Hello,

I run the display tank at our model boat club and would like a radio-controlled model submarine for it. It should look like a small exploration submersible, with light showing through the bow, lamps ahead and below, and a flashing red light on top. We need one, and there will be no series. Treat it as a middle-priced build: sound work, but no money for tooling.

The tank is a 120 litre freshwater aquarium, so please stay within 135 mm long, 100 mm wide and 55 mm high. Ready to dive it should weigh no more than 115 g, because we lift it out with a light net. It must go ahead and astern, turn on the spot, dive and rise. If the radio or the battery fails, it must float up by itself.

It stays under water for whole sessions (IP68, with the depth declared as 0.5 m) and should run for 12 minutes of mixed driving. It must also sit upright on the tank floor with its body clear of 8 mm gravel. Visitors are clumsy, so 20 N pressed on it as it stands must do no harm, even if one side takes it all.

I want to switch it on and off from outside, and to set its trim to a few tenths of a gram without opening anything that has to stay dry. Charging should need no tools.

It has to work with what we own: two toy transmitters, on 40.68 and 49.86 MHz, each with two reversing channels, and a charger for 3.6 V NiMH packs with a two-way JST PH plug.

Your usual model and prototype shop should suit: machining, several kinds of printing, sheet and wire work, welding, moulding, casting, plating and an electronics bench, with catalogue suppliers for the rest.

Regards,
The tank steward

## Design

## What the tank asks for

Two needs pull against each other. The boat must rise when everything fails, so it must always be lighter than the water it displaces. It must also dive on a toy-sized motor, so it may be only a little lighter. The mass limit of 115 g therefore also limits the enclosed volume to about 115 cm³.

I aim at 102 g of displacement and about 2 g of reserve afloat, which is 0.02 N. A hard trim leaves a few tenths of a gram.

- Pressure at 0.5 m: 1000 × 9.81 × 0.5 = 4.9 kPa. Walls are set by handling, and the real problem is leaks.
- Standing load: 20 N on one skid, or 10 N at each of its two arms when pressed amidships.
- Energy: 12 minutes at a mean of 2 W is 0.4 Wh.

## Going down, turning and staying dry

| Choice | Option | Result |
|---|---|---|
| Diving | Piston ballast tank | 2 cm³ in a 10 mm bore needs 25 mm of stroke plus a drive, in a 52 mm hull. With a flat battery it stays down. Loses. |
| | Diving planes | They need a run-up, which the tank doesn't give. Loses. |
| | Upright propeller in a duct | It works at rest, and the boat rises when it stops. **Chosen.** |
| Steering | Rudder | No turn on the spot. Loses. |
| | Two side propellers | 63 mm apart; opposed, they turn it. **Chosen.** |
| Side motors | In the hull, shafts through the wall | A worn seal floods battery and radios. Loses. |
| | In sealed pods | Only still, potted wires cross the hull wall. **Chosen.** |
| Trim | Sealed, buoyant skids | Each bore holds 1.9 cm³; one leak takes nearly the whole reserve. Loses. |
| | Flooded skids with loose ballast | Trimmed without opening the hull. **Chosen.** |

## Three small drives

Each of the three drives has a 6 x 12 mm coreless motor with a 0.8 mm shaft and no gearing. It is rated at 0.2 mN·m at about 11,000 rpm, and gives 0.4 stalled.

An O-ring of 1.02 mm cord seals each shaft. The gap from shaft to gland is (2.5 − 0.8)/2 = 0.85 mm, a squeeze of 17%. I estimate 0.04 mN·m of drag running, and 0.13 to break away, or 0.23 with the thickest cord. Three motors starting together on a sagging supply should still give about 0.29. These figures need a bench test.

That leaves 0.16 mN·m for the propeller, and I expect about 0.1 N of thrust. The depth drive needs 0.02 N to overcome the floating reserve.

The side propellers are 11 mm across with four blades, and of opposite hand. The depth propeller is 12.5 mm in a 14 mm duct, with 0.75 mm all round. Its motor sits in a closed cup on three ribs inside the duct, and one rib is hollow for the leads.

## Keeping the water out

The hull is one piece, because every glued-on boss would be another leak path. The dome screws on an M32 x 1.5 neck. A 1.5 mm flat rubber ring is squeezed to 1.2 mm, where the dome lands on the neck's collar, so a strong hand can't crush it.

Wires that cross a wall are single-strand, and lie in epoxy plugs 3.5 mm long. The on-off magnet works a reed switch through the stern, so no switch pierces the hull.

## Skids, frame and trim

The skids lie 74 mm apart. The lowest part of the body, at the dome joint, stands about 9 mm off the floor. Each skid hangs from a 2.5 mm joggled bar on two 3 mm arms, bonded 8 mm deep in the hull. Both are sized for all 20 N over one lashing, against roughly 205 MPa for annealed 304.

- Forward arm where it leaves its boss: levered about the aft one, it takes 20 N × 49 mm / 36.5 mm = 26.8 N, and 26.8 N × 16.7 mm / 2.65 mm³ = 169 MPa. A 2.5 mm arm would see about 290 MPa.
- Bar at the forward arm: 250 N·mm of bending with 164 of torsion gives about 188 MPa; at the aft arm it is about 155 MPa. A 2 mm bar would see 362 MPa forward, and bend.

The ballast is 72 snips of 2 mm wire, each worth 0.07 g in water. Rubber plugs hold each column where it is put. Moving both by 1 mm shifts the centre of mass by 5/102 = 0.05 mm. With buoyancy an estimated 4.5 mm above mass, that is 0.6° of pitch. Wire coils on the tubes add weight at the bow.

## Power and wiring

Three 1/3 AAA cells hold 3.6 V × 0.15 Ah = 0.54 Wh. The reed carries only the gate current of a MOSFET, and a 2 A resettable fuse guards against shorts.

On the full 3.6 V, three stalled 4 Ω windings would draw 2.7 A from these small cells. Two diodes in series drop the motor supply and hold that to about 1.3 A. The radios have their own regulator ahead of the diodes.

The 40.68 MHz receiver drives the side motors, and the 49.86 MHz one drives depth, with one output spare. Leads have slack, so the ball socket draws clear, the pack comes out, and each side motor can lie outside its pod to be spliced.

## Making one of each

With one boat to build, nothing can carry a mould. Sculpted pieces are printed, round ones turned, and wire bent.

| Pieces | Material | Process and what it asks |
|---|---|---|
| Hull, pods, pod noses, pod stubs, bed plug | PA12 | Powder printing; porous, so sealed with epoxy primer or paint; the hull needs openings to empty it |
| Ball socket, propellers | PA12 | Powder printing; propeller bores drilled |
| Duct, headlamp housings, magnet base | Resin | Resin printing; watertight as printed |
| Dome | PC | Turned and hollowed; left matt, so it glows |
| Neck; skid noses, tail cones | ABS | Turned; noses also drilled and milled; noses and cones nickel plated |
| Seal glands, vent screws | Brass C360 | Turned |
| Arms, bars, coils, ballast | Stainless 304 | Cut, bent or wound; arms welded to bars |
| Skid tubes | PC | Sawn and threaded |
| Magnet keeper | Stainless 430 | Laser cut |
| Sealing ring; ballast plugs | EPDM | Laser cut; cut from hose |
| Foam pads | Foam | Laser cut |
| Power board, receivers | FR4 | Circuit boards |

Motors, O-rings and rubber rings, cells, diodes, LEDs, reed, magnet and charging header are bought.

## Building and opening it

1. Reed and both tuned receivers go in through the bow, the beacon from above.
2. The finished depth drive goes in from below and is bonded and potted. The neck follows.
3. The power pack goes in, and the ball socket snaps over it. The magnet base is bonded to the stern.
4. On each side: welded frame, stub, potting, empty pod, motor, propeller, pod nose, skid.
5. Ring and dome go on, then a leak test, then ballast. The boat is launched tail first with the vent screws out, so that the skids fill.

For charging, the dome unscrews by hand and the header stands within reach. For trim, the tail cones come off and the rear ballast plugs are drawn with a hooked wire.

## Does it answer the email?

| Target | Verdict |
|---|---|
| 135 x 100 x 55 mm | Met: 120 x 87 x 46.5 mm over rings and beacon |
| 115 g | Met by calculation: 102 g displaced, and it must weigh less; with 2 × 1.9 g of water in the skids, the net lifts under 106 g |
| Ahead, astern, turn, dive, rise | To be tested; all three drives reverse |
| Floats up on failure | Dead battery: met while trimmed light and dry. Lost signal: to be tested |
| 0.5 m, continuous | To be tested for leaks |
| 12 minutes mixed | To be tested; 0.54 Wh at 2 W is 16 minutes |
| Sitting clear of 8 mm gravel | Met for height, about 9 mm; the depth propeller must run to hold it down |
| 20 N on one side | Missed on the dome: pressed 40 mm ahead of the joint, the forward lashing takes 20 N × 86 mm / 58.5 mm = 29.4 N, so the bar sees 1.47 × 188 = 276 MPa and bends, and the forward arm, at 41.9 N, sees 264 MPa. Over the hull the frame holds by calculation; hull bosses and glue to be tested. Bars of 3 mm on 3.5 mm arms would carry the load on the dome, but they take another 3.5 g off the 5 g of ballast, and the rest can't level the boat. A frame that carries it and still leaves room to trim has to be worked out before release; the model doesn't have it |
| Trim to tenths of a gram, hull closed | Met: 0.07 g steps |
| Outside switch, tool-free charging | Met as drawn: magnet, dome and header need only fingers. That the magnet closes the reed from 4.4 mm, beside its steel keeper, is to be tested |
| Club's charger | Met for plug and pack: two-way JST PH, 3.6 V NiMH. Its polarity, and its current for 0.15 Ah cells, must be asked of the steward before release |
| Club's transmitters | To be tested under water |
| Lights | Met: two ahead, one down through the dome, a flashing red one on deck |
| Middle price | Not costed |

These weak spots stay open, and the steward is still to be asked about them:

- Continuous diving under way takes 3.5 W and empties the pack in about 9 minutes. The diodes burn some 1 W of that, and the silicon one may reach about 100 °C. That can burn a finger that reaches for the charging header, so two bars of the ball socket stand across its mouth and leave gaps of 6 mm at most. The diodes' temperature must be measured behind them before release.
- Receivers and reed come out only after the bonded duct.
- There is no leak or depth sensor, and a flooded hull will sink.
- The stub's keys leave about 5° of play either way in the thrust line, so both pods must be sighted level while the epoxy sets.
- A wet aerial shifts the receivers' tuning a little.

design.py (build123d, millimetres) builds the pieces and their assembly, and ends with product, the parts list, where each made piece names the folder of its shop programs. Its other words: bodies: what moves as one, the first standing still; joins: how the copies of a body hold; joints: a tree, each at 0 in the pose drawn; loose: taken away before the rest moves; stops: copies that meet at the end of a range; cables: drawn only; order: each copy with the way it comes from, and how far; show: about six seconds of the product at work; comes_out: pulls right out; in_place: wound, tied or threaded where it sits; yearly: how many are made in a year; spec: the ratings, loads, sizes and flows of such a product; drives: what moves each axis; balances: it walks, flies, swims or balances. Part 1 of 2:

FILE: design.py
"""SEV-1, a radio-controlled model submersible: two side propellers, and one in an upright duct.

The bow is +x and starboard is -y. x = 0 is the hull's shoulder at the dome joint.
Heights count from the hull's axis, but for AXIS_Z and SKID_Z, which count from the floor.
"""
import math

from build123d import *


GLUE, SLIDE = 0.3, 0.4  # play on a diameter that epoxy fills, and on a printed piece that slides
KEY_PLAY = 0.2  # across the flats and keys that clock a glued piece
LEAD_IN = 0.4  # chamfer on spigots
DRILL_POINT = 118
BASE = (Align.CENTER, Align.CENTER, Align.MIN)
TOP = (Align.CENTER, Align.CENTER, Align.MAX)
SIDES = (-1, 1)  # starboard, port


def sin(degrees):
    return math.sin(math.radians(degrees))


def cos(degrees):
    return math.cos(math.radians(degrees))


def tan(degrees):
    return math.tan(math.radians(degrees))


# Hull: an oval bottle. Rows are x, half width, half height and fullness (2 is an ellipse).
AXIS_Z = 27.5
STERN_X, STERN_R, SHOULDER_D = -52, 4, 36.6
HULL_ROWS = [(STERN_X, 17.5, 9, 2.6), (-44, 19.5, 11.5, 2.5), (-36, 20, 13, 2.5), (-28, 20, 13.5, 2.4), (-20, 19, 14, 2.3),
             (-12, 17.5, 14.5, 2.2), (-6, 17, 15.7, 2.1), (0, SHOULDER_D / 2, SHOULDER_D / 2, 2)]
HULL_WALL = 1.4
CREASE = [(-54, 5.5), (-44, 4.5), (-34, 5), (-24, 6.5), (-18, 5), (-15, 0)]  # x and z of the groove round each grip panel
CREASE_W, CREASE_DEPTH = 1, 0.5
MOUTH_D, MOUTH_L = 29, 3
LEAD_HOLE_X, LEAD_HOLE_Y, LEAD_HOLE_Z, LEAD_HOLE_D = -20, 17.3, -8, 1.6  # headlamp leads
POTTING_D, POTTING_L, POTTING_PITCH, POTTING_BOSS_D, POTTING_FLOOR = 2, 3.5, 0.8, 3.8, 0.8  # epoxy round a pair of leads
# PVC-covered wire, 30 and 28 AWG. The thin one, which alone crosses a wall, has a single strand, so that water can't creep along it,
# and is roughened and degreased where the epoxy holds it
THIN, THICK = 0.5, 0.7
BIGHT_Y, BIGHT_STEP, BIGHT_Z, BIGHT_X = 8.7, 0.8, -8, -33  # where the leads' slack hangs
LOOP_X, LOOP_STEP, LOOP_R, TURN_R = 19, 0.8, 12.4, 2.9  # slack laid round the ball socket's wall, and wound in a pod
AERIAL_POTTING_Z = -7.8

# Duct and beacon
DUCT_X, DUCT_D, DUCT_BORE = -13, 16, 14
RIM_D, RIM_Z, RIM_T = 15.6, 16, 1  # the deck's rim round the duct's mouth; the duct stops under it
MOUND_D, MOUND_H, MOUND_BLEND = 25, 5.5, 10  # the bead that blends the rim into the deck
BELLY_MOUND_D, BELLY_RIM_D, BELLY_Z = 24, 19.6, -15.4
COLLAR_D, COLLAR_Z = 18.4, 11.2  # glue collars inside
DUCT_LEAD_Z, DUCT_LEAD_ANGLE, DUCT_KEY_W, DUCT_KEY_H = -9, 135, 2, 0.8  # the leads come in by the key's way
BEACON_X, BEACON_COLLAR_D, BEACON_COLLAR_Z = -26.5, 7.5, 14.3
BEACON_SEAT_Z, BEACON_HOLE_D = 14, 3.6
LED5 = (5, 5.8, 5)  # short 5 mm LED: lens, flange, height
LED3 = (3, 3.8, 5.2)  # 3 mm LED
LED_FLANGE, LED_LEG, LED_PITCH = 1, 4, 2.5

# Dome, neck and sealing ring
DOME_D, DOME_L, DOME_WALL = 35, 47, 1.3
DOME_LIP_D, DOME_LIP_L = SHOULDER_D, 1.5
DOME_FLAT_D = 14  # drilled floor inside the nose
NECK_THREAD, NECK_PITCH = 32, 1.5  # M32 x 1.5
NECK_L, NECK_THREAD_L, NECK_LIP_D = 13, 10, 29.6
NECK_BORE, NECK_RELIEF_D, NECK_RELIEF_L, DOME_THREAD_L = 26, 29.8, 2.5, 10.5
STOP_D, STOP_L = 33.2, 1.2  # the neck's collar: it centres the ring, and the dome lands on it
SEAL_OD, SEAL_BORE, SEAL_T = 36.2, 32.4, 1.5  # 50 Shore A, greased; it is stretched on the collar, which limits its squeeze to a fifth
DOME_RIB_D, DOME_RIB_L, DOME_RIB_RAMP, DOME_RIB_GAP = 28.6, 0.8, 4, 0.4  # it stands just ahead of the ball socket's flange and holds it in

# Ball socket, which holds the battery, the power board, the charging socket and the downward lamp
BULB_D, BULB_X, BULB_WALL = 28, 23, 1  # the dome's rib passes over it
BULB_MOUTH_D, FLANGE_D, FLANGE_T = 20, 30, 1.2  # the crests of the dome's thread pass over the flange
DOME_RIB_AT = NECK_L + FLANGE_T + DOME_RIB_GAP - STOP_L
SOCKET_BORE, LEDGE = 23.4, 0.7
SNAP_W, SNAP_L, SNAP_BARB, SNAP_HEAD_L, SNAP_SLIT, SNAP_RAMP = 6, 8.5, 0.7, 2.5, 0.8, 60  # lets go at 10 to 22 N, against 2 N from the pads
RIB_Y, RIB_T, RIB_H, RIB_Z, RIB_END_X = 5.2, 1.2, 2.4, -8.5, -6.2
CELL_D, PACK_L = 10.5, 17  # three 1/3 AAA cells
PAD_D, PAD_T, PAD_FITTED = 10, 3, 2  # foam at both ends of the pack
PACK_X = DUCT_X + DUCT_D / 2 + PAD_FITTED
POWER_X = PACK_X + PACK_L + PAD_FITTED
POWER_D, POWER_FLAT, BOARD_T = 23, -8.2, 0.8
DOWN_LAMP_X, DOWN_LAMP_Z = 25, -8.6
DIODE_D, DIODE_L, DIODE_LEG_D, DIODE_PITCH = 3.3, 6.5, 0.8, 12.7  # DO-15
DIODE_ZS, DIODE_STAND, DIODE_HOLE = (-1.5, 3.5), 7.5, 1  # they stand apart and off the board to shed their heat, and their joints clear the foam
CHARGE_W, CHARGE_H, CHARGE_L, CHARGE_WALL, CHARGE_PITCH, CHARGE_TAIL = 5.9, 4.5, 6, 0.6, 2, 3.4  # JST PH header, two ways
CHARGE_X, CHARGE_Z, CHARGE_SEAT_L, CHARGE_SEAT_WALL = 28.5, 7, 3, 1.2  # it stands out of the mouth, where fingers reach the plug
GRILLE_Y, GRILLE_T = 3.4, 1.2  # two bars across the mouth, which keep fingers off the hot diodes; the downward lamp passes between them

# Receivers and reed switch
RX_X, RX_L, RX_W = -34, 24, 26
RX49_Z, RX40_Z = -3.4, 3
RAIL_XS, RAIL_L, RAIL_H, RAIL_GRIP = (-44, -27), 6, 3, 1
REED_D, REED_L, REED_LEG = 2.8, 20, 1.5
REED_X = STERN_X + HULL_WALL + REED_D / 2 + 0.5

# Magnet base
FIN_L, FIN_W, FIN_T, FIN_Z = 10.5, 26, 3.5, 1.5
FIN_FOOT_T, FIN_FOOT_H = 1.5, 7
FIN_SLOT_AFT, FIN_SLOT_Y, FIN_SLOT_L, FIN_SLOT_W, FIN_SLOT_DEPTH = 5.5, 5, 3.5, 1, 0.7
MAGNET_D, MAGNET_L, MAGNET_Z = 4, 10, -3.4  # a rod, lying alongside the reed switch, 4.4 from its glass
MAGNET_AFT = FIN_FOOT_T + (MAGNET_D + SLIDE) / 2
KEEPER_L, KEEPER_W, KEEPER_T, KEEPER_R = 13, 4, 1.5, 0.8  # it reaches past both poles
GUARD_L, GUARD_T = 16, 1.2  # the rib astern of the magnet, which keeps knocks off it

# Coreless motor and its shaft seal
MOTOR_D, MOTOR_L, SHAFT_D, SHAFT_L = 6, 12, 0.8, 5.5
BUSH_D, BUSH_L, MOTOR_LEAD_PITCH = 2.2, 0.5, 2.4
# AS568-001 in 50 Shore A. The gland squeezes its cord by 17% and shortens it by 6%, so that it runs without tension; it fills 79% of its room, and silicone grease the rest
SHAFT_RING_BORE, SHAFT_RING_CORD = 0.74, 1.02
GLAND_D, GLAND_BORE, GLAND_DEPTH, GLAND_LEAD_IN = 4, 2.5, 1.8, 0.2  # the bore is reamed, H7
GLAND_HOLE = 0.85  # a close guide, which centres the gland on the shaft
SHAFT_RING_AT = (BUSH_L + GLAND_DEPTH) / 2
TAIL_WALL, LEAD_ROOM, PLUG_L = 2.3, 5, 1.5
CAPSULE_L = MOTOR_L + LEAD_ROOM

# Pods; their outlines count from the motor's face
POD_X, POD_Y, POD_Z = -45, 31.5, -5.3
POD_D, POD_TAIL_D, POD_TAPER_L, POD_NOSE_L = 9, 6, 2.5, 4.5
PYLON_H, PYLON_T, PYLON_L = 6.5, 5.6, 20
PYLON_EDGE = [(1, 0), (CAPSULE_L, 0), (CAPSULE_L, 4.6), (18.5, PYLON_H), (4, PYLON_H)]
SKEG_T, SKEG_EDGE = 1.2, [(-1, 0), (-1.5, -5.5), (7.5, -6), (11.5, -4), (11.5, 0)]
STUB_AT, STUB_D, STUB_SEAT_Y = 9.5, 5, 20.3
STUB_FOOT_L, STUB_FOOT_T = 9, 0.8  # its oval foot on the pylon
STUB_BORE, STUB_IN_HULL, STUB_IN_POD, STUB_LEAD_IN = POTTING_D, 4, 2.5, 0.3
STUB_FLATS, STUB_FLATS_L, TONGUE_L, TONGUE_R = 3.6, 2.5, 7, 0.6  # two flats in the hull and a tongue in the pylon set the thrust line
STUB_POTTING_SINK = 1.5  # from the stub's outer end, where the potting is poured before the pod goes on
STUB_BOSS_D, STUB_FLOOR = 7.4, 0.9
CHANNEL_W, CHANNEL_H = 1.8, PYLON_H - STUB_IN_POD  # the leads lie in it while the motor slides past them
SPLICE_ROOM_D, SPLICE_ROOM_L = 4.4, 3  # in the nose
STUB_X, STUB_L = POD_X + STUB_AT, POD_Y - PYLON_H - STUB_SEAT_Y

# Propellers; a blade's stations are a share of the radius, and the chord and thickness of its oval section there
PROP_D, PROP_PITCH, BLADES = 11, 6, 4
BLADE = [(0.15, 1.6, 0.8), (0.4, 2.4, 0.7), (0.65, 3.3, 0.6), (0.87, 2.9, 0.5), (1, 1.2, 0.4)]
HUB_D, HUB_L, HUB_GAP, BLADE_AT = 2.4, 7.2, 0.3, 5
HUB_BORE = 0.75  # drilled 0.05 under the shaft, as the motor's maker asks
HUB_BORE_L = SHAFT_L - TAIL_WALL - HUB_GAP  # the shaft bottoms in it, and that sets the running gap
DEPTH_PROP_D, DEPTH_HUB_L, DEPTH_BLADES = 12.5, 4.5, 2
BED_D, BED_FACE_Z, BED_RIB_T, BED_RIB_L, BED_PLUG_L = 8, 5, 1, 9, 3

# Skids
SKID_Y, SKID_Z, SKID_D, SKID_BORE = 37, 6.5, 9, 5.5
SKID_NOSE_X, SKID_L = 53, 120
NOSE_L, NOSE_HOLE_D, NOSE_HOLE_ANGLE = 12.5, 1.4, 32
NOSE_SPIGOT_D, NOSE_SPIGOT_L, NOSE_HOLE_L = 5.3, 7, 4
NOSE_BORE, NOSE_BORE_L, NOSE_BORE_Y = 1.8, 15.5, -1.1  # the water way, low, to the flood holes
AIR_WAY, AIR_WAY_L, AIR_WAY_Y = 1.5, 10.5, 1.25  # from the tube's crown to the vent screw
VENT_AT, VENT_FLAT, VENT_HEAD_D, VENT_HEAD_H, VENT_DISH_D, VENT_DISH, VENT_EDGE = 4, 3.8, 5.6, 2.5, 4, 0.4, 0.3
VENT_THREAD, VENT_PITCH, VENT_L, VENT_RELIEF_D, VENT_RELIEF_L = 3, 0.5, 4.6, 2.3, 1.1  # M3
VENT_SEAT_D, VENT_TAP_L, VENT_DRILL_L = 6, 5.4, 6.2
CONE_L, CONE_TIP_D, CONE_LAND = 11, 3.4, 1
CONE_THREAD, CONE_PITCH, CONE_THREAD_L, CONE_RELIEF_D, CONE_RELIEF_L = 6, 0.5, 11, 5.2, 1.1  # M6 x 0.5
CONE_HOLE, CONE_BORE, CONE_BORE_L, TUBE_THREAD_L = 1.2, NOSE_BORE, NOSE_BORE_L, 12
TUBE_L = SKID_L - NOSE_L - CONE_L
TUBE_X = SKID_NOSE_X - SKID_L + CONE_L
RING_CORD, COIL_RING_BORE, LASHING_BORE, LASHING_XS = 2, 8.5, 7.5, (-46, 12.5)
WIRE_D, COIL_TURNS, COIL_PITCH, COIL_X = 1.4, 9, 1.7, 22.5
COIL_R = (SKID_D + WIRE_D + GLUE) / 2
COIL_L = COIL_TURNS * COIL_PITCH
COIL_RING_XS = (COIL_X - (WIRE_D + RING_CORD) / 2, COIL_X + COIL_L + (WIRE_D + RING_CORD) / 2)
# The ballast is packed between two rubber plugs, which grip anywhere in the bore: its length sets the buoyancy, and its place the pitch.
BALLAST_X, BALLAST_D, BALLAST_L, BALLAST_LAYERS, BALLAST_STEP = -5.5, 2, 3.2, 8, 3.5
BALLAST_RINGS, BALLAST_TURN = [(5, 1.72, 0), (4, 1.6, 12), (5, 1.72, 0), (4, 1.6, -12)], 67  # pieces, radius and lean of each layer in turn
# Cut from 6 x 2 hose, pushed in with a rod and drawn out with a hooked wire. Each holds about 9 N, and its bore closes to 1.5, which passes water but no ballast
BALLAST_PLUG_D, BALLAST_PLUG_BORE, BALLAST_PLUG_L = 6, 2, 5
BALLAST_PLUG_XS = (BALLAST_X - BALLAST_PLUG_L, BALLAST_X + BALLAST_LAYERS * BALLAST_STEP)

# Skid frames: a joggled bar whose feet lie on the tube, and two arms across it
ROD_D, BEND_R, JOG, JOG_ANGLE, JOG_TILT, FOOT_ANGLE = 2.5, 2.5, 6, 65, 15, 65  # the tilt keeps the aft arms clear of the pods
BAR_XS, FOOT_XS = (-38, 1.5), (-49, 15.5)
JOG_LEG = (JOG - 2 * BEND_R * (1 - cos(JOG_ANGLE))) / sin(JOG_ANGLE)
JOG_L = 2 * BEND_R * sin(JOG_ANGLE) + JOG_LEG * cos(JOG_ANGLE)
FOOT_R = (SKID_D + ROD_D) / 2
BAR_Y = SKID_Y - FOOT_R * cos(FOOT_ANGLE) - JOG * cos(JOG_TILT)
BAR_Z = SKID_Z - AXIS_Z + FOOT_R * sin(FOOT_ANGLE) + JOG * sin(JOG_TILT)
ARM_XS, ARM_D, ARM_L, ARM_OVER, ARM_SLOPE, ARM_RAKE = (-36.5, 0), 3, 19.5, 1.5, 14, 20
# An arm's boss blends into the hull. For the aft and the forward one: the distance along the arm, the diameter and the slope of each section
ARM_BLENDS = [[(1, 10, 50), (4.8, 6.6, 30), (8, 4.9, ARM_SLOPE)], [(0.6, 10.5, 30), (4, 6.4, 20), (8, 4.9, ARM_SLOPE)]]
ARM_PAD_D, ARM_PAD_AT = 10, 3  # the boss's round back, inside the hull
FLOOR_W, FLOOR_Z = 4, -6  # a beam across the bilge ties the aft bosses together
FRAME_X, FRAME_INSET, FRAME_Z = -9, 3, 6  # a frame from there to the mouth ties the forward ones together and to the duct's collar

# Headlamps
LAMP_D, LAMP_L, LAMP_X, LAMP_OFF, LAMP_DROP = 5.4, 14.5, -0.5, 4.15, 16
ARCH_R = 6.5  # of the leads from the hull
LAMP_SEAT_D, LAMP_SEAT_L = LED3[1] + GLUE, 2.5  # the LED is sunk in it, and epoxy fills it round flange and lens
LAMP_BORE, LAMP_BORE_L = LED3[0] + GLUE, LAMP_L - POTTING_L
LAMP_Y, LAMP_Z = BAR_Y - LAMP_OFF * cos(LAMP_DROP), BAR_Z - LAMP_OFF * sin(LAMP_DROP)

# Where leads are soldered to the boards, in each board's x and y
LOOM_R, LOOM_ANGLES = 10.3, [2.5 + 11 * k for k in range(6)]
LOOM = {side: [(side * LOOM_R * cos(a), LOOM_R * sin(a)) for a in LOOM_ANGLES] for side in SIDES}
PACK_PADS = [(-8.2, -3.6), (-6.8, -5.6)]
CHARGE_PADS, DOWN_LAMP_PADS = [(side * CHARGE_PITCH / 2, -6.7) for side in SIDES], [(-side * LED_PITCH / 2, 9.2) for side in SIDES]
DIODE_PADS = [[(side * DIODE_PITCH / 2, z) for side in SIDES] for z in DIODE_ZS]
RX_FEED_PADS, RX_AERIAL_PAD = [(10, -10), (10, -7.8), (10, -5.6)], (-10, 0)  # motor rail, return, radio rail
RX_MOTOR_PADS = {side: [(STUB_X - RX_X + way, side * 10.7) for way in (-1.1, 1.1)] for side in SIDES}


def turned(points):
    """Half the section of a round piece, from (radius, z) corners."""
    with BuildSketch(Plane.XZ) as section:
        Polygon(*points, align=None)
    return section.sketch


def drilled(diameter, depth):
    """The room that a twist drill leaves, from z = 0 down."""
    with BuildPart() as hole:
        revolve(turned([(0, 0), (0, -depth - diameter / 2 / tan(DRILL_POINT / 2)), (diameter / 2, -depth), (diameter / 2, 0)]), Axis.Z)
    return hole.part


def outward(side, rake, slope):
    """A way out of the hull's flank, raked toward the bow and sloping down."""
    return Vector(sin(rake), side * cos(rake) * cos(slope), -cos(rake) * sin(slope))


def arm_plane(x, side):
    """At an arm's inner end, with z running out along the arm."""
    out = outward(side, ARM_RAKE, ARM_SLOPE)
    apart = (ROD_D + ARM_D) / 2
    crossing = Vector(x, side * (BAR_Y + apart * sin(ARM_SLOPE)), BAR_Z + apart * cos(ARM_SLOPE))
    return Plane(crossing - out * (ARM_L - ARM_OVER), z_dir=out)


def arm_blend(x, side, sections):
    """The boss of an arm, which grows square out of the hull's skin and turns to the arm's slope."""
    arm = arm_plane(x, side)
    with BuildPart() as blend:
        for along, diameter, slope in sections:
            rake = ARM_RAKE * (along - sections[0][0]) / (sections[-1][0] - sections[0][0])
            with BuildSketch(Plane(arm.offset(along).origin, x_dir=(cos(rake), -side * sin(rake) * cos(slope), sin(rake) * sin(slope)), z_dir=outward(side, rake, slope))):
                Circle(diameter / 2)
        loft()
    return blend.part


def stub_plane(side):
    return Plane((STUB_X, side * STUB_SEAT_Y, POD_Z), x_dir=(0, 0, 1), z_dir=(0, side, 0))


def duct_plane(z):
    """On the duct's axis, with x toward its key and its lead hole."""
    return Plane((DUCT_X, 0, z), x_dir=(cos(DUCT_LEAD_ANGLE), sin(DUCT_LEAD_ANGLE), 0))


def lead_hole_plane(side):
    return Plane((LEAD_HOLE_X, side * LEAD_HOLE_Y, LEAD_HOLE_Z), x_dir=(1, 0, 0), z_dir=(0, side, 0))


def oval(half_w, half_h, n):
    """A section of the bottle: one curve from the keel round to the keel."""
    turns = range(-90, 271, 15)
    reach = [(abs(cos(a)) ** n + abs(sin(a)) ** n) ** (-1 / n) for a in turns]
    along = (half_w * math.radians(turns.step), 0)
    points = [(half_w * r * cos(a), half_h * r * sin(a)) for a, r in zip(turns, reach)]
    return Face(Wire([Edge.make_spline(points, [along, along], parameters=list(range(len(turns))), scale=False)]))


def hull_form(inset, stern_x):
    """The bottle's smooth body, drawn in by inset."""
    with BuildPart() as form:
        for x, half_w, half_h, n in HULL_ROWS:
            with BuildSketch(Plane.YZ.offset(stern_x if x == STERN_X else x)):
                add(oval(half_w - inset, half_h - inset, n))
        loft()
        fillet(form.faces().sort_by(Axis.X)[0].edges(), STERN_R - inset)
    return form.part


def hull_creases():
    """The groove round the grip panel of each flank; it runs out at the stern."""
    with BuildPart() as creases:
        with BuildSketch(Plane.XZ):
            with BuildLine():
                Spline(CREASE + [(x, -z) for x, z in CREASE[-2::-1]])
            trace(line_width=CREASE_W)
        extrude(amount=STUB_SEAT_Y + 1, both=True)
        Box(-3 * STERN_X, FIN_W, 30, mode=Mode.SUBTRACT)
        add(hull_form(CREASE_DEPTH, STERN_X - 0.4), mode=Mode.SUBTRACT)
    return creases.part


def hull_room():
    """The dry room, less the frames, collars, seats and rails that stand in it"""
    with BuildPart() as room:
        add(hull_form(HULL_WALL, STERN_X + HULL_WALL))
        split(bisect_by=Plane.YZ.offset(-MOUTH_L - 0.5), keep=Keep.BOTTOM)
        with BuildPart(mode=Mode.SUBTRACT):
            with Locations((FRAME_X, 0, FRAME_Z)):
                Box(-FRAME_X, SHOULDER_D, SHOULDER_D, align=(Align.MIN, Align.CENTER, Align.MAX))
            add(hull_form(FRAME_INSET, STERN_X + FRAME_INSET), mode=Mode.SUBTRACT)
        with Locations((arm_plane(ARM_XS[0], 1).origin.X, 0, FLOOR_Z)):
            Box(FLOOR_W, SHOULDER_D, SHOULDER_D, align=TOP, mode=Mode.SUBTRACT)
        with Locations([arm_plane(x, side).offset(ARM_PAD_AT) for x in ARM_XS for side in SIDES]):
            Sphere(ARM_PAD_D / 2, mode=Mode.SUBTRACT)
        with Locations((DUCT_X, 0, COLLAR_Z)):
            Cylinder(COLLAR_D / 2, MOUND_H, align=BASE, mode=Mode.SUBTRACT)
        with BuildSketch(duct_plane(-COLLAR_Z)):
            Circle(COLLAR_D / 2)
            Rectangle(COLLAR_D / 2 + DUCT_KEY_H, 2 * DUCT_KEY_W, align=(Align.MIN, Align.CENTER))
        extrude(amount=-MOUND_H, mode=Mode.SUBTRACT)
        with Locations((RX_X + RX_AERIAL_PAD[0], 0, FLOOR_Z)):
            Cylinder(POTTING_BOSS_D / 2, 2 * POTTING_L, align=TOP, mode=Mode.SUBTRACT)
        with Locations([stub_plane(side) for side in SIDES]):
            Cylinder(STUB_BOSS_D / 2, STUB_IN_HULL + STUB_FLOOR, align=TOP, mode=Mode.SUBTRACT)
        with Locations([(RX_X, 0, z + BOARD_T / 2) for z in (RX49_Z, RX40_Z)]):
            with Locations([(x - RX_X, side * (RX_W / 2 - RAIL_GRIP + 5), 0) for x in RAIL_XS for side in SIDES]):
                Box(RAIL_L, 10, RAIL_H, mode=Mode.SUBTRACT)
            Box(RX_L, RX_W + SLIDE, BOARD_T + SLIDE)  # card slots, shut at the stern
        with Locations((REED_X - 2, 0, 0)):
            Box(4, REED_L - 4, REED_D + 2, mode=Mode.SUBTRACT)  # saddle of the reed switch
        with Locations((REED_X - GLUE / 4, 0, 0)):
            Cylinder((REED_D + GLUE) / 2, REED_L, rotation=(90, 0, 0))
    return room.part


def deck_mound():
    """A rounded rim at z = 0, and the hollow curve that runs from it down into the deck."""
    rim_r, shoulder = RIM_D / 2, (RIM_D / 2 + RIM_T, -0.4 * RIM_T)
    with BuildPart() as mound:
        with BuildSketch(Plane.XZ):
            with BuildLine():
                Polyline((MOUND_D / 2, -MOUND_H), (0, -MOUND_H), (0, 0), (rim_r, 0))
                TangentArc((rim_r, 0), shoulder, tangent=(1, 0))
                RadiusArc(shoulder, (MOUND_D / 2, -MOUND_H), -MOUND_BLEND)
            make_face()
        revolve(axis=Axis.Z)
    return mound.part


def make_hull():
    with BuildPart() as hull:
        add(hull_form(0, STERN_X))
        add(hull_creases(), mode=Mode.SUBTRACT)
        with Locations((DUCT_X, 0, RIM_Z)):
            add(deck_mound())
        with Locations((DUCT_X, 0, BELLY_Z)):
            Cone(BELLY_RIM_D / 2, BELLY_MOUND_D / 2, MOUND_H, align=BASE)
        with Locations((BEACON_X, 0, BEACON_COLLAR_Z)):
            Cone(BEACON_COLLAR_D / 2 + 1.5, BEACON_COLLAR_D / 2 - 0.3, 2, align=TOP)
        with Locations([stub_plane(side) for side in SIDES]):
            Cone(STUB_BOSS_D / 2 + 1, STUB_BOSS_D / 2 - 0.3, 4, align=TOP)
        add([arm_blend(x, side, sections) for x, sections in zip(ARM_XS, ARM_BLENDS) for side in SIDES])
        add(hull_room(), mode=Mode.SUBTRACT)
        with Locations([arm_plane(x, side) for x in ARM_XS for side in SIDES]):  # blind sockets of the arms
            Cylinder((ARM_D + GLUE) / 2, ARM_L, align=BASE, mode=Mode.SUBTRACT)
        with Locations([stub_plane(side) for side in SIDES]):
            CounterBoreHole(LEAD_HOLE_D / 2, (STUB_D + GLUE) / 2, STUB_IN_HULL - STUB_FLATS_L, STUB_IN_HULL + STUB_FLOOR + 0.5)
        with BuildSketch([stub_plane(side) for side in SIDES]):
            Circle((STUB_D + GLUE) / 2)
            Rectangle(STUB_FLATS + KEY_PLAY, 2 * STUB_D, mode=Mode.INTERSECT)
        extrude(amount=-STUB_IN_HULL, mode=Mode.SUBTRACT)
        with Locations([lead_hole_plane(side) for side in SIDES]):
            Cylinder(POTTING_BOSS_D / 2, POTTING_L + POTTING_FLOOR, align=TOP)
            CounterBoreHole(LEAD_HOLE_D / 2, POTTING_D / 2, POTTING_L, POTTING_L + POTTING_FLOOR + 0.5)
        with Locations(Plane((RX_X + RX_AERIAL_PAD[0], 0, AERIAL_POTTING_Z - POTTING_L), z_dir=(0, 0, -1))):
            CounterBoreHole(LEAD_HOLE_D / 2, POTTING_D / 2, POTTING_L, POTTING_L + FLOOR_Z - AERIAL_POTTING_Z + 0.5)
        with Locations(Plane.YZ.offset(-MOUTH_L - 0.8)):
            Cylinder(MOUTH_D / 2, MOUTH_L + 1, align=BASE, mode=Mode.SUBTRACT)
        with Locations(duct_plane(RIM_Z - RIM_T)):  # the duct goes in from below
            Cylinder((DUCT_D + GLUE) / 2, RIM_Z - BELLY_Z + 1, align=TOP, mode=Mode.SUBTRACT)
            Cylinder(DUCT_BORE / 2, 2 * RIM_T, align=BASE, mode=Mode.SUBTRACT)
        with BuildSketch(duct_plane(BELLY_Z - 1)):
            Rectangle((DUCT_D + GLUE) / 2 + DUCT_KEY_H, DUCT_KEY_W + KEY_PLAY, align=(Align.MIN, Align.CENTER))
        extrude(amount=DUCT_LEAD_Z - BELLY_Z, mode=Mode.SUBTRACT)
        with Locations((BEACON_X, 0, BEACON_COLLAR_Z)):
            CounterBoreHole(BEACON_HOLE_D / 2, (LED5[1] + GLUE) / 2, BEACON_COLLAR_Z - BEACON_SEAT_Z, LED_LEG)
    return hull.part


def make_threaded_neck():
    spigot_r, bore_r, thread_r, lip_r = (MOUTH_D - GLUE) / 2, NECK_BORE / 2, NECK_THREAD / 2, NECK_LIP_D / 2
    with BuildPart() as neck:
        revolve(turned([(bore_r, -MOUTH_L), (spigot_r - LEAD_IN, -MOUTH_L), (spigot_r, LEAD_IN - MOUTH_L), (spigot_r, 0), (STOP_D / 2, 0),
                        (STOP_D / 2, STOP_L), (NECK_RELIEF_D / 2, STOP_L), (NECK_RELIEF_D / 2, STOP_L + NECK_RELIEF_L), (thread_r, STOP_L + NECK_RELIEF_L),
                        (thread_r, NECK_THREAD_L), (lip_r, NECK_THREAD_L + thread_r - lip_r), (lip_r, NECK_L),
                        (bore_r + LEAD_IN, NECK_L), (bore_r, NECK_L - LEAD_IN)]), Axis.Z)
    return neck.part


def make_dome():
    outer_r, inner_r, centre = DOME_D / 2, DOME_D / 2 - DOME_WALL, DOME_L - DOME_D / 2
    floor = centre + math.sqrt(inner_r ** 2 - (DOME_FLAT_D / 2) ** 2)
    with BuildPart() as dome:
        with BuildSketch(Plane.XZ):
            with BuildLine():
                Polyline((inner_r, centre), (inner_r, DOME_RIB_AT + DOME_RIB_L + DOME_RIB_RAMP), (DOME_RIB_D / 2, DOME_RIB_AT + DOME_RIB_L), (DOME_RIB_D / 2, DOME_RIB_AT),
                         (NECK_THREAD / 2, DOME_RIB_AT), (NECK_THREAD / 2, 0), (DOME_LIP_D / 2, 0), (DOME_LIP_D / 2, DOME_LIP_L), (outer_r, 2 * DOME_LIP_L), (outer_r, centre))
                RadiusArc((outer_r, centre), (0, DOME_L), -outer_r)
                Polyline((0, DOME_L), (0, floor), (DOME_FLAT_D / 2, floor))
                RadiusArc((DOME_FLAT_D / 2, floor), (inner_r, centre), inner_r)
            make_face()
        revolve(axis=Axis.Z)
    return dome.part


def make_sealing_ring():
    with BuildPart() as ring:
        with BuildSketch():
            Circle(SEAL_OD / 2)
            Circle(SEAL_BORE / 2, mode=Mode.SUBTRACT)
        extrude(amount=SEAL_T)
    return ring.part


def make_ball_socket():
    """Its z is the hull's x, and its y is up. Two arms snap behind the neck and let go at a pull, once the dome is off;
    two ribs carry the pack and straddle the duct."""
    sleeve_r, bore_r, bulb_r, mouth_r = (NECK_BORE - SLIDE) / 2, SOCKET_BORE / 2, BULB_D / 2, BULB_MOUTH_D / 2
    ledge, barb_r, inner_r = POWER_X + BOARD_T, NECK_BORE / 2 + SNAP_BARB, BULB_D / 2 - BULB_WALL
    catch, crest = -MOUTH_L + SLIDE / 2 / tan(SNAP_RAMP), -MOUTH_L - SNAP_BARB / tan(SNAP_RAMP)
    tip, inner_tip = (BULB_X + math.sqrt(r ** 2 - mouth_r ** 2) for r in (bulb_r, inner_r))
    with BuildPart() as socket:
        with BuildSketch(Plane.XZ):
            with BuildLine():
                Polyline((inner_r, BULB_X), (inner_r, ledge + 1), (bore_r - LEDGE, ledge + 1),
                         (bore_r - LEDGE, ledge), (bore_r, ledge), (bore_r, catch - SNAP_HEAD_L), (sleeve_r - 0.3, catch - SNAP_HEAD_L),
                         (barb_r, crest - 0.4), (barb_r, crest), (sleeve_r, catch), (sleeve_r, NECK_L), (FLANGE_D / 2, NECK_L),
                         (FLANGE_D / 2, NECK_L + FLANGE_T), (bulb_r, NECK_L + FLANGE_T), (bulb_r, BULB_X))
                RadiusArc((bulb_r, BULB_X), (mouth_r, tip), -bulb_r)
                Line((mouth_r, tip), (mouth_r, inner_tip))
                RadiusArc((mouth_r, inner_tip), (inner_r, BULB_X), inner_r)
            make_face()
        revolve(axis=Axis.Z)
        with BuildSketch(Plane.XY.offset(1 - MOUTH_L)):  # only the arms reach past the neck
            Circle(bulb_r)
            Rectangle(BULB_D, SNAP_W, mode=Mode.SUBTRACT)
        extrude(amount=-2 * SNAP_HEAD_L, mode=Mode.SUBTRACT)
        with Locations([(0, way * (SNAP_W + SNAP_SLIT) / 2, catch) for way in SIDES]):
            Box(BULB_D, SNAP_SLIT, SNAP_L, align=BASE, mode=Mode.SUBTRACT)
        with BuildSketch(Plane.XY.offset(RIB_END_X)):
            with Locations([(side * RIB_Y, RIB_Z) for side in SIDES]):
                Rectangle(RIB_T, RIB_H, align=(Align.CENTER, Align.MAX))
        extrude(amount=ledge - RIB_END_X)
        with Locations(Plane((0, DOWN_LAMP_Z - LED_FLANGE, DOWN_LAMP_X), z_dir=(0, -1, 0))):
            Cylinder(LED3[1] / 2 + 0.6, inner_r + DOWN_LAMP_Z - LED_FLANGE + 0.1, align=BASE)
            Cylinder((LED3[0] + GLUE) / 2, LED3[2], align=BASE, mode=Mode.SUBTRACT)
        with BuildPart():  # seat of the charging socket, grown from the bulb's wall
            with Locations((0, CHARGE_Z - CHARGE_H / 2 - CHARGE_SEAT_WALL, CHARGE_X - CHARGE_SEAT_WALL)):
                Box(CHARGE_W + 2 * CHARGE_SEAT_WALL, bulb_r, CHARGE_SEAT_WALL + CHARGE_SEAT_L, align=(Align.CENTER, Align.MIN, Align.MIN))
            with Locations([(side * GRILLE_Y, CHARGE_Z - (CHARGE_H + CHARGE_SEAT_WALL) / 2, CHARGE_X) for side in SIDES]):  # the grille, from the seat down
                Box(GRILLE_T, 2 * bulb_r, CHARGE_SEAT_L, align=(Align.CENTER, Align.MAX, Align.MIN))
            with Locations((0, 0, BULB_X)):
                Sphere(bulb_r - BULB_WALL / 2, mode=Mode.INTERSECT)
        with Locations((0, CHARGE_Z, CHARGE_X)):
            Box(CHARGE_W + GLUE, CHARGE_H + GLUE, CHARGE_L, align=BASE, mode=Mode.SUBTRACT)
            Box(2 * CHARGE_PITCH, CHARGE_PITCH, CHARGE_TAIL, align=TOP, mode=Mode.SUBTRACT)
    return socket.part


def make_charging_socket():
    """Its underside is at z = 0; the slot in one wall keys the plug."""
    with BuildPart() as header:
        Box(CHARGE_W, CHARGE_H, CHARGE_L, align=BASE)
        with BuildSketch(Plane.XY.offset(CHARGE_L)):
            Rectangle(CHARGE_W - 2 * CHARGE_WALL, CHARGE_H - 2 * CHARGE_WALL)
            Rectangle(CHARGE_PITCH, CHARGE_H, align=(Align.CENTER, Align.MAX))
        extrude(amount=2 * CHARGE_WALL - CHARGE_L, mode=Mode.SUBTRACT)
        with Locations([(side * CHARGE_PITCH / 2, 0, -CHARGE_TAIL) for side in SIDES]):
            Box(0.5, 0.5, CHARGE_TAIL + CHARGE_L - 1, align=BASE)
    return header.part


def make_foam_pad():
    with BuildPart() as pad:
        Cylinder(PAD_D / 2, PAD_T, align=BASE)
    return pad.part


def make_battery():
    """Three cells in a shrink sleeve, two below and one above."""
    with BuildPart() as pack:
        with BuildSketch():
            with PolarLocations(CELL_D / math.sqrt(3), 3, start_angle=90):
                Circle(CELL_D / 2)
            RegularPolygon(CELL_D * 0.62, 3, rotation=30)
            Circle(CELL_D * 0.6)
        extrude(amount=PACK_L)
    return pack.part


def make_power_board():
    with BuildPart() as board:
        with BuildSketch():
            Circle(POWER_D / 2)
            with Locations((0, POWER_FLAT)):
                Rectangle(POWER_D, POWER_D, align=(Align.CENTER, Align.MAX), mode=Mode.SUBTRACT)
            with Locations([pad for pads in DIODE_PADS for pad in pads]):
                Circle(DIODE_HOLE / 2, mode=Mode.SUBTRACT)
        extrude(amount=BOARD_T)
    return board.part


def make_dropping_diode():
    """With its legs bent down to the underside of the board, at z = 0."""
    half, top = DIODE_PITCH / 2, BOARD_T + DIODE_STAND
    with BuildPart() as diode:
        with BuildLine(Plane.XZ) as legs:
            FilletPolyline((-half, 0), (-half, top), (half, top), (half, 0), radius=1)
        with BuildSketch(Plane((-half, 0, 0))):
            Circle(DIODE_LEG_D / 2)
        sweep(path=legs.wire())
        with Locations((0, 0, top)):
            Cylinder(DIODE_D / 2, DIODE_L, rotation=(0, 90, 0))
    return diode.part


def make_receiver():
    with BuildPart() as board:
        with BuildSketch():
            Rectangle(RX_L, RX_W)
        extrude(amount=BOARD_T)
    return board.part


def make_reed_switch():
    with BuildPart() as reed:
        Cylinder(REED_D / 2, REED_L)
        fillet(reed.edges().filter_by(GeomType.CIRCLE), 1)
        Cylinder(0.25, REED_L + 2 * REED_LEG)
    return reed.part


def make_magnet_base():
    """Its origin is on the stern, at the hull's axis."""
    with BuildPart() as base:
        with Locations((0, 0, FIN_Z)):
            Box(FIN_L, FIN_W, FIN_T, align=(Align.MAX, Align.CENTER, Align.MAX))
            Box(FIN_FOOT_T, FIN_W, FIN_FOOT_H, align=(Align.MAX, Align.CENTER, Align.MAX))
        fillet(base.edges().filter_by(Axis.Z).group_by(Axis.X)[0], 0.8)
        with BuildSketch(Plane.XY.offset(FIN_Z)):
            with Locations([(-FIN_SLOT_AFT, side * FIN_SLOT_Y) for side in SIDES]):
                SlotOverall(FIN_SLOT_L, FIN_SLOT_W, rotation=90)
        extrude(amount=-FIN_SLOT_DEPTH, mode=Mode.SUBTRACT)
        with Locations((-FIN_FOOT_T - MAGNET_D - SLIDE, 0, FIN_Z)):  # the magnet lies between foot and guard, and a nail lifts it by either end
            Box(GUARD_T, GUARD_L, FIN_FOOT_H, align=(Align.MAX, Align.CENTER, Align.MAX))
        with Locations((-MAGNET_AFT, 0, MAGNET_Z)):  # the keeper's pocket
            Box(MAGNET_D + SLIDE, KEEPER_L + GLUE, MAGNET_D / 2 + KEEPER_T, align=BASE, mode=Mode.SUBTRACT)
    return base.part


def make_magnet_keeper():
    with BuildPart() as keeper:
        with BuildSketch():
            RectangleRounded(KEEPER_W, KEEPER_L, KEEPER_R)
        extrude(amount=KEEPER_T)
    return keeper.part


def make_magnet():
    with BuildPart() as magnet:
        Cylinder(MAGNET_D / 2, MAGNET_L, align=BASE)
        chamfer(magnet.edges().filter_by(GeomType.CIRCLE), 0.15)
    return magnet.part


def make_motor_can():
    with BuildPart() as can:
        Cylinder(MOTOR_D / 2, MOTOR_L, align=TOP)
        fillet(can.edges().sort_by(Axis.Z)[-1], 0.4)
        Cylinder(BUSH_D / 2, BUSH_L, align=BASE)
        with Locations((0, 0, BUSH_L)):
            Hole(SHAFT_D / 2 + 0.03, MOTOR_L - 1.5)
    return can.part


def make_motor_shaft():
    with BuildPart() as shaft:
        with Locations((0, 0, SHAFT_L)):
            Cylinder(SHAFT_D / 2, SHAFT_L + MOTOR_L - 3, align=TOP)
        chamfer(shaft.edges().sort_by(Axis.Z)[-1], 0.1)
    return shaft.part


def make_shaft_seal():
    with BuildPart() as ring:
        Torus((SHAFT_RING_BORE + SHAFT_RING_CORD) / 2, SHAFT_RING_CORD / 2)
    return ring.part


def make_seal_gland():
    """A cup for the shaft's ring. It is bonded to the motor's face, at z = 0, while the shaft centres it"""
    outer_r, bore_r, hole_r = GLAND_D / 2, GLAND_BORE / 2, GLAND_HOLE / 2
    with BuildPart() as gland:
        revolve(turned([(bore_r + GLAND_LEAD_IN, 0), (outer_r, 0), (outer_r, TAIL_WALL - LEAD_IN), (outer_r - LEAD_IN, TAIL_WALL), (hole_r, TAIL_WALL),
                        (hole_r, GLAND_DEPTH), (bore_r, GLAND_DEPTH), (bore_r, GLAND_LEAD_IN)]), Axis.Z)
    return gland.part


def motor_room():
    """What a pod and the duct's motor bed have alike: the seats of the motor and, along +z, of its gland. Both lie in silicone, which seals them and strains neither."""
    seat_r, gland_r = (MOTOR_D + GLUE) / 2, (GLAND_D + GLUE) / 2
    with BuildPart() as room:
        revolve(turned([(0, -CAPSULE_L), (seat_r + 0.2, -CAPSULE_L), (seat_r, 0.2 - CAPSULE_L), (seat_r, -0.2), (seat_r - 0.2, 0), (gland_r, 0),
                        (gland_r, TAIL_WALL), (0, TAIL_WALL)]), Axis.Z)
    return room.part


def make_pod():
    """The motor's face is at the origin and its shaft points along -x; the pylon stands toward +y."""
    with BuildPart() as pod:
        with BuildSketch():
            with BuildLine():
                Polyline((-TAIL_WALL, POD_TAIL_D / 2), (-TAIL_WALL, 0), (CAPSULE_L, 0), (CAPSULE_L, POD_D / 2), (POD_TAPER_L, POD_D / 2))
                TangentArc((POD_TAPER_L, POD_D / 2), (-TAIL_WALL, POD_TAIL_D / 2), tangent=(-1, 0))
            make_face()
        revolve(axis=Axis.X)
        with BuildPart():  # pylon
            with BuildSketch():
                Polygon(*PYLON_EDGE, align=None)
            extrude(amount=PYLON_T, both=True)
            with BuildSketch(Plane.XZ):
                with Locations((STUB_AT + 1, 0)):
                    Ellipse(PYLON_L / 2, PYLON_T / 2)
            extrude(amount=-PYLON_H, mode=Mode.INTERSECT)
        with BuildSketch():
            Polygon(*SKEG_EDGE, align=None)
        extrude(amount=SKEG_T / 2, both=True)
        add(motor_room(), rotation=(0, -90, 0), mode=Mode.SUBTRACT)
        with Locations((STUB_AT - STUB_BORE / 2, 0, 0)):  # the leads' way from the stub, out to the mouth
            Box(CAPSULE_L - STUB_AT + STUB_BORE / 2, CHANNEL_H, CHANNEL_W, align=(Align.MIN, Align.MIN, Align.CENTER), mode=Mode.SUBTRACT)
        with BuildSketch(Plane((STUB_AT, PYLON_H, 0), x_dir=(1, 0, 0), z_dir=(0, 1, 0))):
            RectangleRounded(TONGUE_L + GLUE, STUB_FLATS + KEY_PLAY, TONGUE_R)
        extrude(amount=-STUB_IN_POD - 0.1, mode=Mode.SUBTRACT)
    return pod.part


def capsule_end(diameter, length):
    """A rounded end with a spigot for the motor's seat."""
    with BuildPart() as end:
        with BuildSketch(Plane.XZ):
            with BuildLine():
                EllipticalCenterArc((0, 0), diameter / 2, length, start_angle=0, arc_size=90)
                Polyline((0, length), (0, -PLUG_L), (MOTOR_D / 2 - LEAD_IN, -PLUG_L), (MOTOR_D / 2, LEAD_IN - PLUG_L), (MOTOR_D / 2, 0), (diameter / 2, 0))
            make_face()
        revolve(axis=Axis.Z)
    return end.part


def make_pod_nose():
    """It is hollow for the leads' splices, and a key toward +x shuts the end of their channel"""
    with BuildPart() as nose:
        add(capsule_end(POD_D, POD_NOSE_L))
        Box(CHANNEL_H - GLUE / 2, CHANNEL_W - GLUE, PLUG_L, align=(Align.MIN, Align.CENTER, Align.MAX))
        with BuildPart(mode=Mode.SUBTRACT) as room:
            with Locations((0, 0, -PLUG_L)):
                Cylinder(SPLICE_ROOM_D / 2, PLUG_L + SPLICE_ROOM_L, align=BASE)
            fillet(room.edges().sort_by(Axis.Z)[-1], PLUG_L)
    return nose.part


def make_bed_plug():
    return capsule_end(BED_D, BED_PLUG_L)


def make_pod_stub():
    """Along z from the hull's seat, with its y fore and aft: flats in the hull, a foot on the pylon and a tongue in it."""
    with BuildPart() as stub:
        with Locations((0, 0, -STUB_IN_HULL)):
            Cylinder(STUB_D / 2, STUB_IN_HULL + STUB_L, align=BASE)
            with Locations([(way * (STUB_FLATS + STUB_D) / 2, 0, 0) for way in SIDES]):
                Box(STUB_D, STUB_D, STUB_FLATS_L + KEY_PLAY, align=BASE, mode=Mode.SUBTRACT)
        with BuildSketch(Plane.XY.offset(STUB_L)):
            SlotOverall(STUB_FOOT_L, PYLON_T - SLIDE, rotation=90)
        extrude(amount=-STUB_FOOT_T)
        with BuildSketch(Plane.XY.offset(STUB_L)):
            RectangleRounded(STUB_FLATS, TONGUE_L, TONGUE_R)
        extrude(amount=STUB_IN_POD)
        ends = stub.faces().filter_by(Plane.XY).sort_by(Axis.Z)
        chamfer(ends[0].edges() + ends[-1].edges(), STUB_LEAD_IN)
        Hole(STUB_BORE / 2)
    return stub.part


def make_duct():
    """The tube and its motor bed in one: a cup on three ribs, with the motor's face at the origin.
    The rib toward +x carries the leads, and the key below it clocks the tube in the belly"""
    lead_z, foot, wall_r = DUCT_LEAD_Z - BED_FACE_Z, BELLY_Z - BED_FACE_Z, (DUCT_D + DUCT_BORE) / 4
    with BuildPart() as duct:
        with BuildSketch(Plane.XY.offset(-CAPSULE_L)):
            with PolarLocations(0, 3):
                Rectangle(DUCT_BORE, BED_RIB_T, align=(Align.MIN, Align.CENTER))
        extrude(amount=BED_RIB_L)
        with BuildSketch(Plane.YZ):
            with Locations((0, lead_z)):
                Ellipse(POTTING_D / 2 + 0.9, CAPSULE_L + lead_z - 0.1)
        extrude(amount=DUCT_BORE)
        Cylinder(wall_r, CAPSULE_L, align=TOP, mode=Mode.INTERSECT)
        revolve(turned([(0, -CAPSULE_L), (BED_D / 2, -CAPSULE_L), (BED_D / 2, 0.5), (POD_TAIL_D / 2, TAIL_WALL), (0, TAIL_WALL)]), Axis.Z)
        top = RIM_Z - RIM_T - BED_FACE_Z
        revolve(turned([(DUCT_BORE / 2, foot), (DUCT_D / 2, foot), (DUCT_D / 2, top - STUB_LEAD_IN), (DUCT_D / 2 - STUB_LEAD_IN, top), (DUCT_BORE / 2, top)]), Axis.Z)
        with Locations((wall_r, 0, foot)):
            Box(DUCT_D / 2 + DUCT_KEY_H - wall_r, DUCT_KEY_W, -BELLY_Z - COLLAR_Z, align=(Align.MIN, Align.CENTER, Align.MIN))
        add(motor_room(), mode=Mode.SUBTRACT)
        with Locations(Plane((0, 0, lead_z), z_dir=(1, 0, 0))):
            Cylinder(POTTING_D / 2, DUCT_D, align=BASE, mode=Mode.SUBTRACT)
    return duct.part


def propeller(diameter, blades, hub_l, blade_at):
    """A right-handed screw; its hub runs from z = 0 away from the motor."""
    with BuildPart() as blade:
        for share, chord, thickness in BLADE:
            radius = share * diameter / 2
            with BuildSketch(Plane.YZ.offset(radius)):
                with Locations((0, blade_at)):
                    Ellipse(chord / 2, thickness / 2, rotation=math.degrees(math.atan(PROP_PITCH / (2 * math.pi * radius))))
        loft()
    with BuildPart() as screw:
        Cylinder(HUB_D / 2, hub_l, align=BASE)
        fillet(screw.edges().sort_by(Axis.Z)[-1], 0.5)
        with PolarLocations(0, blades):
            add(blade.part)
        add(drilled(HUB_BORE, HUB_BORE_L), rotation=(180, 0, 0), mode=Mode.SUBTRACT)
    return screw.part


def make_starboard_propeller():
    return propeller(PROP_D, BLADES, HUB_L, BLADE_AT)


def make_port_propeller():
    """Left-handed: the mirror image of the starboard one."""
    with BuildPart() as screw:
        add(make_starboard_propeller())
        mirror(about=Plane.XZ, mode=Mode.REPLACE)
    return screw.part


def make_depth_propeller():
    return propeller(DEPTH_PROP_D, DEPTH_BLADES, DEPTH_HUB_L, DEPTH_HUB_L / 2)


def make_skid_arm():
    with BuildPart() as arm:
        Cylinder(ARM_D / 2, ARM_L, align=BASE)
    return arm.part

def make_skid_bar():
    """Flat in XY: the bar lies on the x axis and its feet at y = JOG."""
    corner = BEND_R * tan(JOG_ANGLE / 2)
    with BuildPart() as bar:
        with BuildLine() as path:
            FilletPolyline((FOOT_XS[0], JOG), (BAR_XS[0] - JOG_L + corner, JOG), (BAR_XS[0] - corner, 0), (BAR_XS[1] + corner, 0),
                           (BAR_XS[1] + JOG_L - corner, JOG), (FOOT_XS[1], JOG), radius=BEND_R)
        with BuildSketch(Plane((FOOT_XS[0], JOG, 0), z_dir=(1, 0, 0))):
            Circle(ROD_D / 2)
        sweep(path=path.wire())
    return bar.part


def make_headlamp_housing():
    """Its front face is at z = 0; the saddle for the bar looks toward +x."""
    with BuildPart() as housing:
        Cylinder(LAMP_D / 2, LAMP_L, align=TOP)
        fillet(housing.edges().sort_by(Axis.Z)[0], 1)
        with BuildSketch(Plane.XY.offset(-LAMP_SEAT_L)):
            Rectangle(LAMP_OFF - 0.4, ROD_D + 1.2, align=(Align.MIN, Align.CENTER))
            with Locations((LAMP_OFF, 0)):
                Circle((ROD_D + GLUE) / 2, mode=Mode.SUBTRACT)
        extrude(amount=LAMP_SEAT_L + 2 - LAMP_L)
        CounterBoreHole(POTTING_D / 2, LAMP_BORE / 2, LAMP_BORE_L)
        Hole(LAMP_SEAT_D / 2, LAMP_SEAT_L)
    return housing.part


def potted(leads):
    """Epoxy as it sets in a hole, round so many leads."""
    with BuildPart() as potting:
        Cylinder(POTTING_D / 2, POTTING_L, align=TOP)
        with GridLocations(POTTING_PITCH, 0, leads, 1):
            Hole(THIN / 2)
    return potting.part


def make_lead_potting():
    return potted(2)


def make_aerial_potting():
    return potted(1)


def led(lens_d, flange_d, height):
    with BuildPart() as lamp:
        Cylinder(flange_d / 2, LED_FLANGE, align=BASE)
        Cylinder(lens_d / 2, height - lens_d / 2, align=BASE)
        with Locations((0, 0, height - lens_d / 2)):
            Sphere(lens_d / 2, arc_size1=0, align=BASE)
        with GridLocations(LED_PITCH, 0, 2, 1):
            Box(0.5, 0.5, LED_LEG, align=TOP)
    return lamp.part


def make_beacon_led():
    return led(*LED5)


def make_white_led():
    return led(*LED3)


def make_skid_tube():
    with BuildPart() as tube:
        Cylinder(SKID_D / 2, TUBE_L, align=BASE)
        Cylinder(SKID_BORE / 2, TUBE_L, align=BASE, mode=Mode.SUBTRACT)
        Cylinder(CONE_THREAD / 2, TUBE_THREAD_L, align=BASE, mode=Mode.SUBTRACT)
    return tube.part


def flood_holes():
    """Mouth and outward direction of each hole in the skid nose."""
    ways = [Vector(sin(NOSE_HOLE_ANGLE) * cos(a), sin(NOSE_HOLE_ANGLE) * sin(a), cos(NOSE_HOLE_ANGLE)) for a in (90, 210, 330)]
    return [(Vector(0, 0, NOSE_L - SKID_D / 2) + way * SKID_D / 2, way) for way in ways]


def make_skid_nose():
    """Along z from the tube's end; its y is up. Lowered into the water tail first, the skid fills by the cone and lets its air out here."""
    spigot_r, centre = NOSE_SPIGOT_D / 2, NOSE_L - SKID_D / 2
    with BuildPart() as nose:
        with BuildSketch(Plane.XZ):
            with BuildLine():
                Polyline((0, NOSE_L), (0, -NOSE_SPIGOT_L), (spigot_r - LEAD_IN, -NOSE_SPIGOT_L), (spigot_r, LEAD_IN - NOSE_SPIGOT_L), (spigot_r, 0), (SKID_D / 2, 0), (SKID_D / 2, centre))
                RadiusArc((SKID_D / 2, centre), (0, NOSE_L), -SKID_D / 2)
            make_face()
        revolve(axis=Axis.Z)
        with Locations(Location((0, NOSE_BORE_Y, -NOSE_SPIGOT_L), (180, 0, 0))):
            add(drilled(NOSE_BORE, NOSE_BORE_L), mode=Mode.SUBTRACT)
        with Locations(Location((0, AIR_WAY_Y, -NOSE_SPIGOT_L), (180, 0, 0))):
            add(drilled(AIR_WAY, AIR_WAY_L), mode=Mode.SUBTRACT)
        with Locations([Plane(mouth, z_dir=way) for mouth, way in flood_holes()]):
            add(drilled(NOSE_HOLE_D, NOSE_HOLE_L), mode=Mode.SUBTRACT)
        with Locations(Plane((0, VENT_FLAT, VENT_AT), z_dir=(0, 1, 0))):
            Cylinder(VENT_SEAT_D / 2, VENT_HEAD_H, align=BASE, mode=Mode.SUBTRACT)
            add(drilled(VENT_THREAD - VENT_PITCH, VENT_DRILL_L), mode=Mode.SUBTRACT)
            Cylinder(VENT_THREAD / 2, VENT_TAP_L, align=TOP, mode=Mode.SUBTRACT)
    return nose.part


def make_vent_screw():
    """A thumb screw."""
    head_r, thread_r, relief_r, dish_r = VENT_HEAD_D / 2, VENT_THREAD / 2, VENT_RELIEF_D / 2, VENT_DISH_D / 2
    with BuildPart() as screw:
        revolve(turned([(0, -VENT_L), (thread_r - LEAD_IN, -VENT_L), (thread_r, LEAD_IN - VENT_L), (thread_r, -VENT_RELIEF_L), (relief_r, -VENT_RELIEF_L), (relief_r, 0),
                        (head_r, 0), (head_r, VENT_HEAD_H - VENT_EDGE), (head_r - VENT_EDGE, VENT_HEAD_H), (dish_r, VENT_HEAD_H), (dish_r, VENT_HEAD_H - VENT_DISH),
                        (0, VENT_HEAD_H - VENT_DISH)]), Axis.Z)
    return screw.part


def make_tail_cone():
    """The tip points along +z from the tube's end."""
    thread_r, relief_r, tip_r = CONE_THREAD / 2, CONE_RELIEF_D / 2, CONE_TIP_D / 2
    with BuildPart() as cone:
        revolve(turned([(CONE_HOLE / 2, CONE_L), (CONE_HOLE / 2, -CONE_THREAD_L), (thread_r - LEAD_IN, -CONE_THREAD_L), (thread_r, LEAD_IN - CONE_THREAD_L),
                        (thread_r, -CONE_RELIEF_L), (relief_r, -CONE_RELIEF_L), (relief_r, 0), (SKID_D / 2, 0), (SKID_D / 2, CONE_LAND),
                        (tip_r, CONE_L - LEAD_IN), (tip_r - LEAD_IN, CONE_L)]), Axis.Z)
        with Locations(Location((0, 0, -CONE_THREAD_L), (180, 0, 0))):
            add(drilled(CONE_BORE, CONE_BORE_L), mode=Mode.SUBTRACT)
    return cone.part


def make_trim_coil():
    with BuildPart() as coil:
        with BuildLine():
            path = Helix(COIL_PITCH, COIL_L, COIL_R)
        with BuildSketch(Plane(path @ 0, z_dir=path % 0)):
            Circle(WIRE_D / 2)
        sweep(is_frenet=True)
    return coil.part


def make_ballast_wire():
    with BuildPart() as wire:
        Cylinder(BALLAST_D / 2, BALLAST_L)
    return wire.part


def make_ballast_plug():
    with BuildPart() as plug:
        Cylinder(BALLAST_PLUG_D / 2, BALLAST_PLUG_L, align=BASE)
        Hole(BALLAST_PLUG_BORE / 2)
    return plug.part


def make_coil_ring():
    with BuildPart() as ring:
        Torus((COIL_RING_BORE + RING_CORD) / 2, RING_CORD / 2)
    return ring.part


def make_lashing_ring():
    """An O-ring as it sits, stretched round the tube and the bar's foot, which lies toward +x."""
    big, small = (SKID_D + RING_CORD) / 2, (ROD_D + RING_CORD) / 2
    angle = math.degrees(math.acos((big - small) / FOOT_R))
    with BuildPart() as ring:
        with BuildLine() as path:
            round_tube = CenterArc((0, 0), big, angle, 360 - 2 * angle)
            round_foot = CenterArc((FOOT_R, 0), small, -angle, 2 * angle)
            Line(round_tube @ 1, round_foot @ 0)
            Line(round_foot @ 1, round_tube @ 0)
        with BuildSketch(Plane(round_tube @ 0, z_dir=round_tube % 0)):
            Circle(RING_CORD / 2)
        sweep(path=path.wire())
    return ring.part


def at(x, y, z, z_dir=(0, 0, 1), x_dir=(1, 0, 0)):
    """A place, with its height counted from the hull's axis."""
    return Location(Plane((x, y, AXIS_Z + z), x_dir=x_dir, z_dir=z_dir))


def ahead(x, y=0, z=0):
    """A place for a piece whose z points to the bow and whose y is up."""
    return at(x, y, z, (1, 0, 0), (0, 1, 0))


def astern(x, y=0, z=0):
    return at(x, y, z, (-1, 0, 0), (0, -1, 0))


def on_skid(x, side):
    return ahead(x, side * SKID_Y, SKID_Z - AXIS_Z)


def ballast_layer(layer):
    """The places of one layer's pieces, about the skid's axis. They lie as they fall; drawn in layers and clear of each other"""
    count, radius, lean = BALLAST_RINGS[layer % len(BALLAST_RINGS)]
    return [Rot(Z=layer * BALLAST_TURN + 360 / count * k) * Pos(radius, 0, 0) * Rot(X=lean) for k in range(count)]


def ballast_places(side):
    return [on_skid(BALLAST_X + (layer + 0.5) * BALLAST_STEP, side) * place for layer in range(BALLAST_LAYERS) for place in ballast_layer(layer)]


MOTORS = [astern(POD_X, -POD_Y, POD_Z) * Rot(Z=90), astern(POD_X, POD_Y, POD_Z) * Rot(Z=90), at(DUCT_X, 0, BED_FACE_Z) * Rot(Z=DUCT_LEAD_ANGLE)]
HUB = Pos(0, 0, TAIL_WALL + HUB_GAP)
MAGNET_X = STERN_X - MAGNET_AFT
STUBS = [at(0, 0, 0) * Location(stub_plane(side)) for side in SIDES]
POTTINGS = [*[place for side, stub in zip(SIDES, STUBS)  # the hull's lamp hole, the lamp and the stub of each side; then the duct
              for place in (at(0, 0, 0) * Location(lead_hole_plane(side)), astern(LAMP_X - LAMP_L, side * LAMP_Y, LAMP_Z), stub * Pos(0, 0, STUB_L + STUB_IN_POD - STUB_POTTING_SINK))],
            at(DUCT_X, 0, DUCT_LEAD_Z) * Rot(Z=DUCT_LEAD_ANGLE) * Location(Plane.YZ.offset((MOTOR_D + GLUE) / 2 + POTTING_L))]

if __name__ == "__main__":
    motor_can, motor_shaft, shaft_seal, seal_gland = make_motor_can(), make_motor_shaft(), make_shaft_seal(), make_seal_gland()
    pod, pod_nose, pod_stub = make_pod(), make_pod_nose(), make_pod_stub()
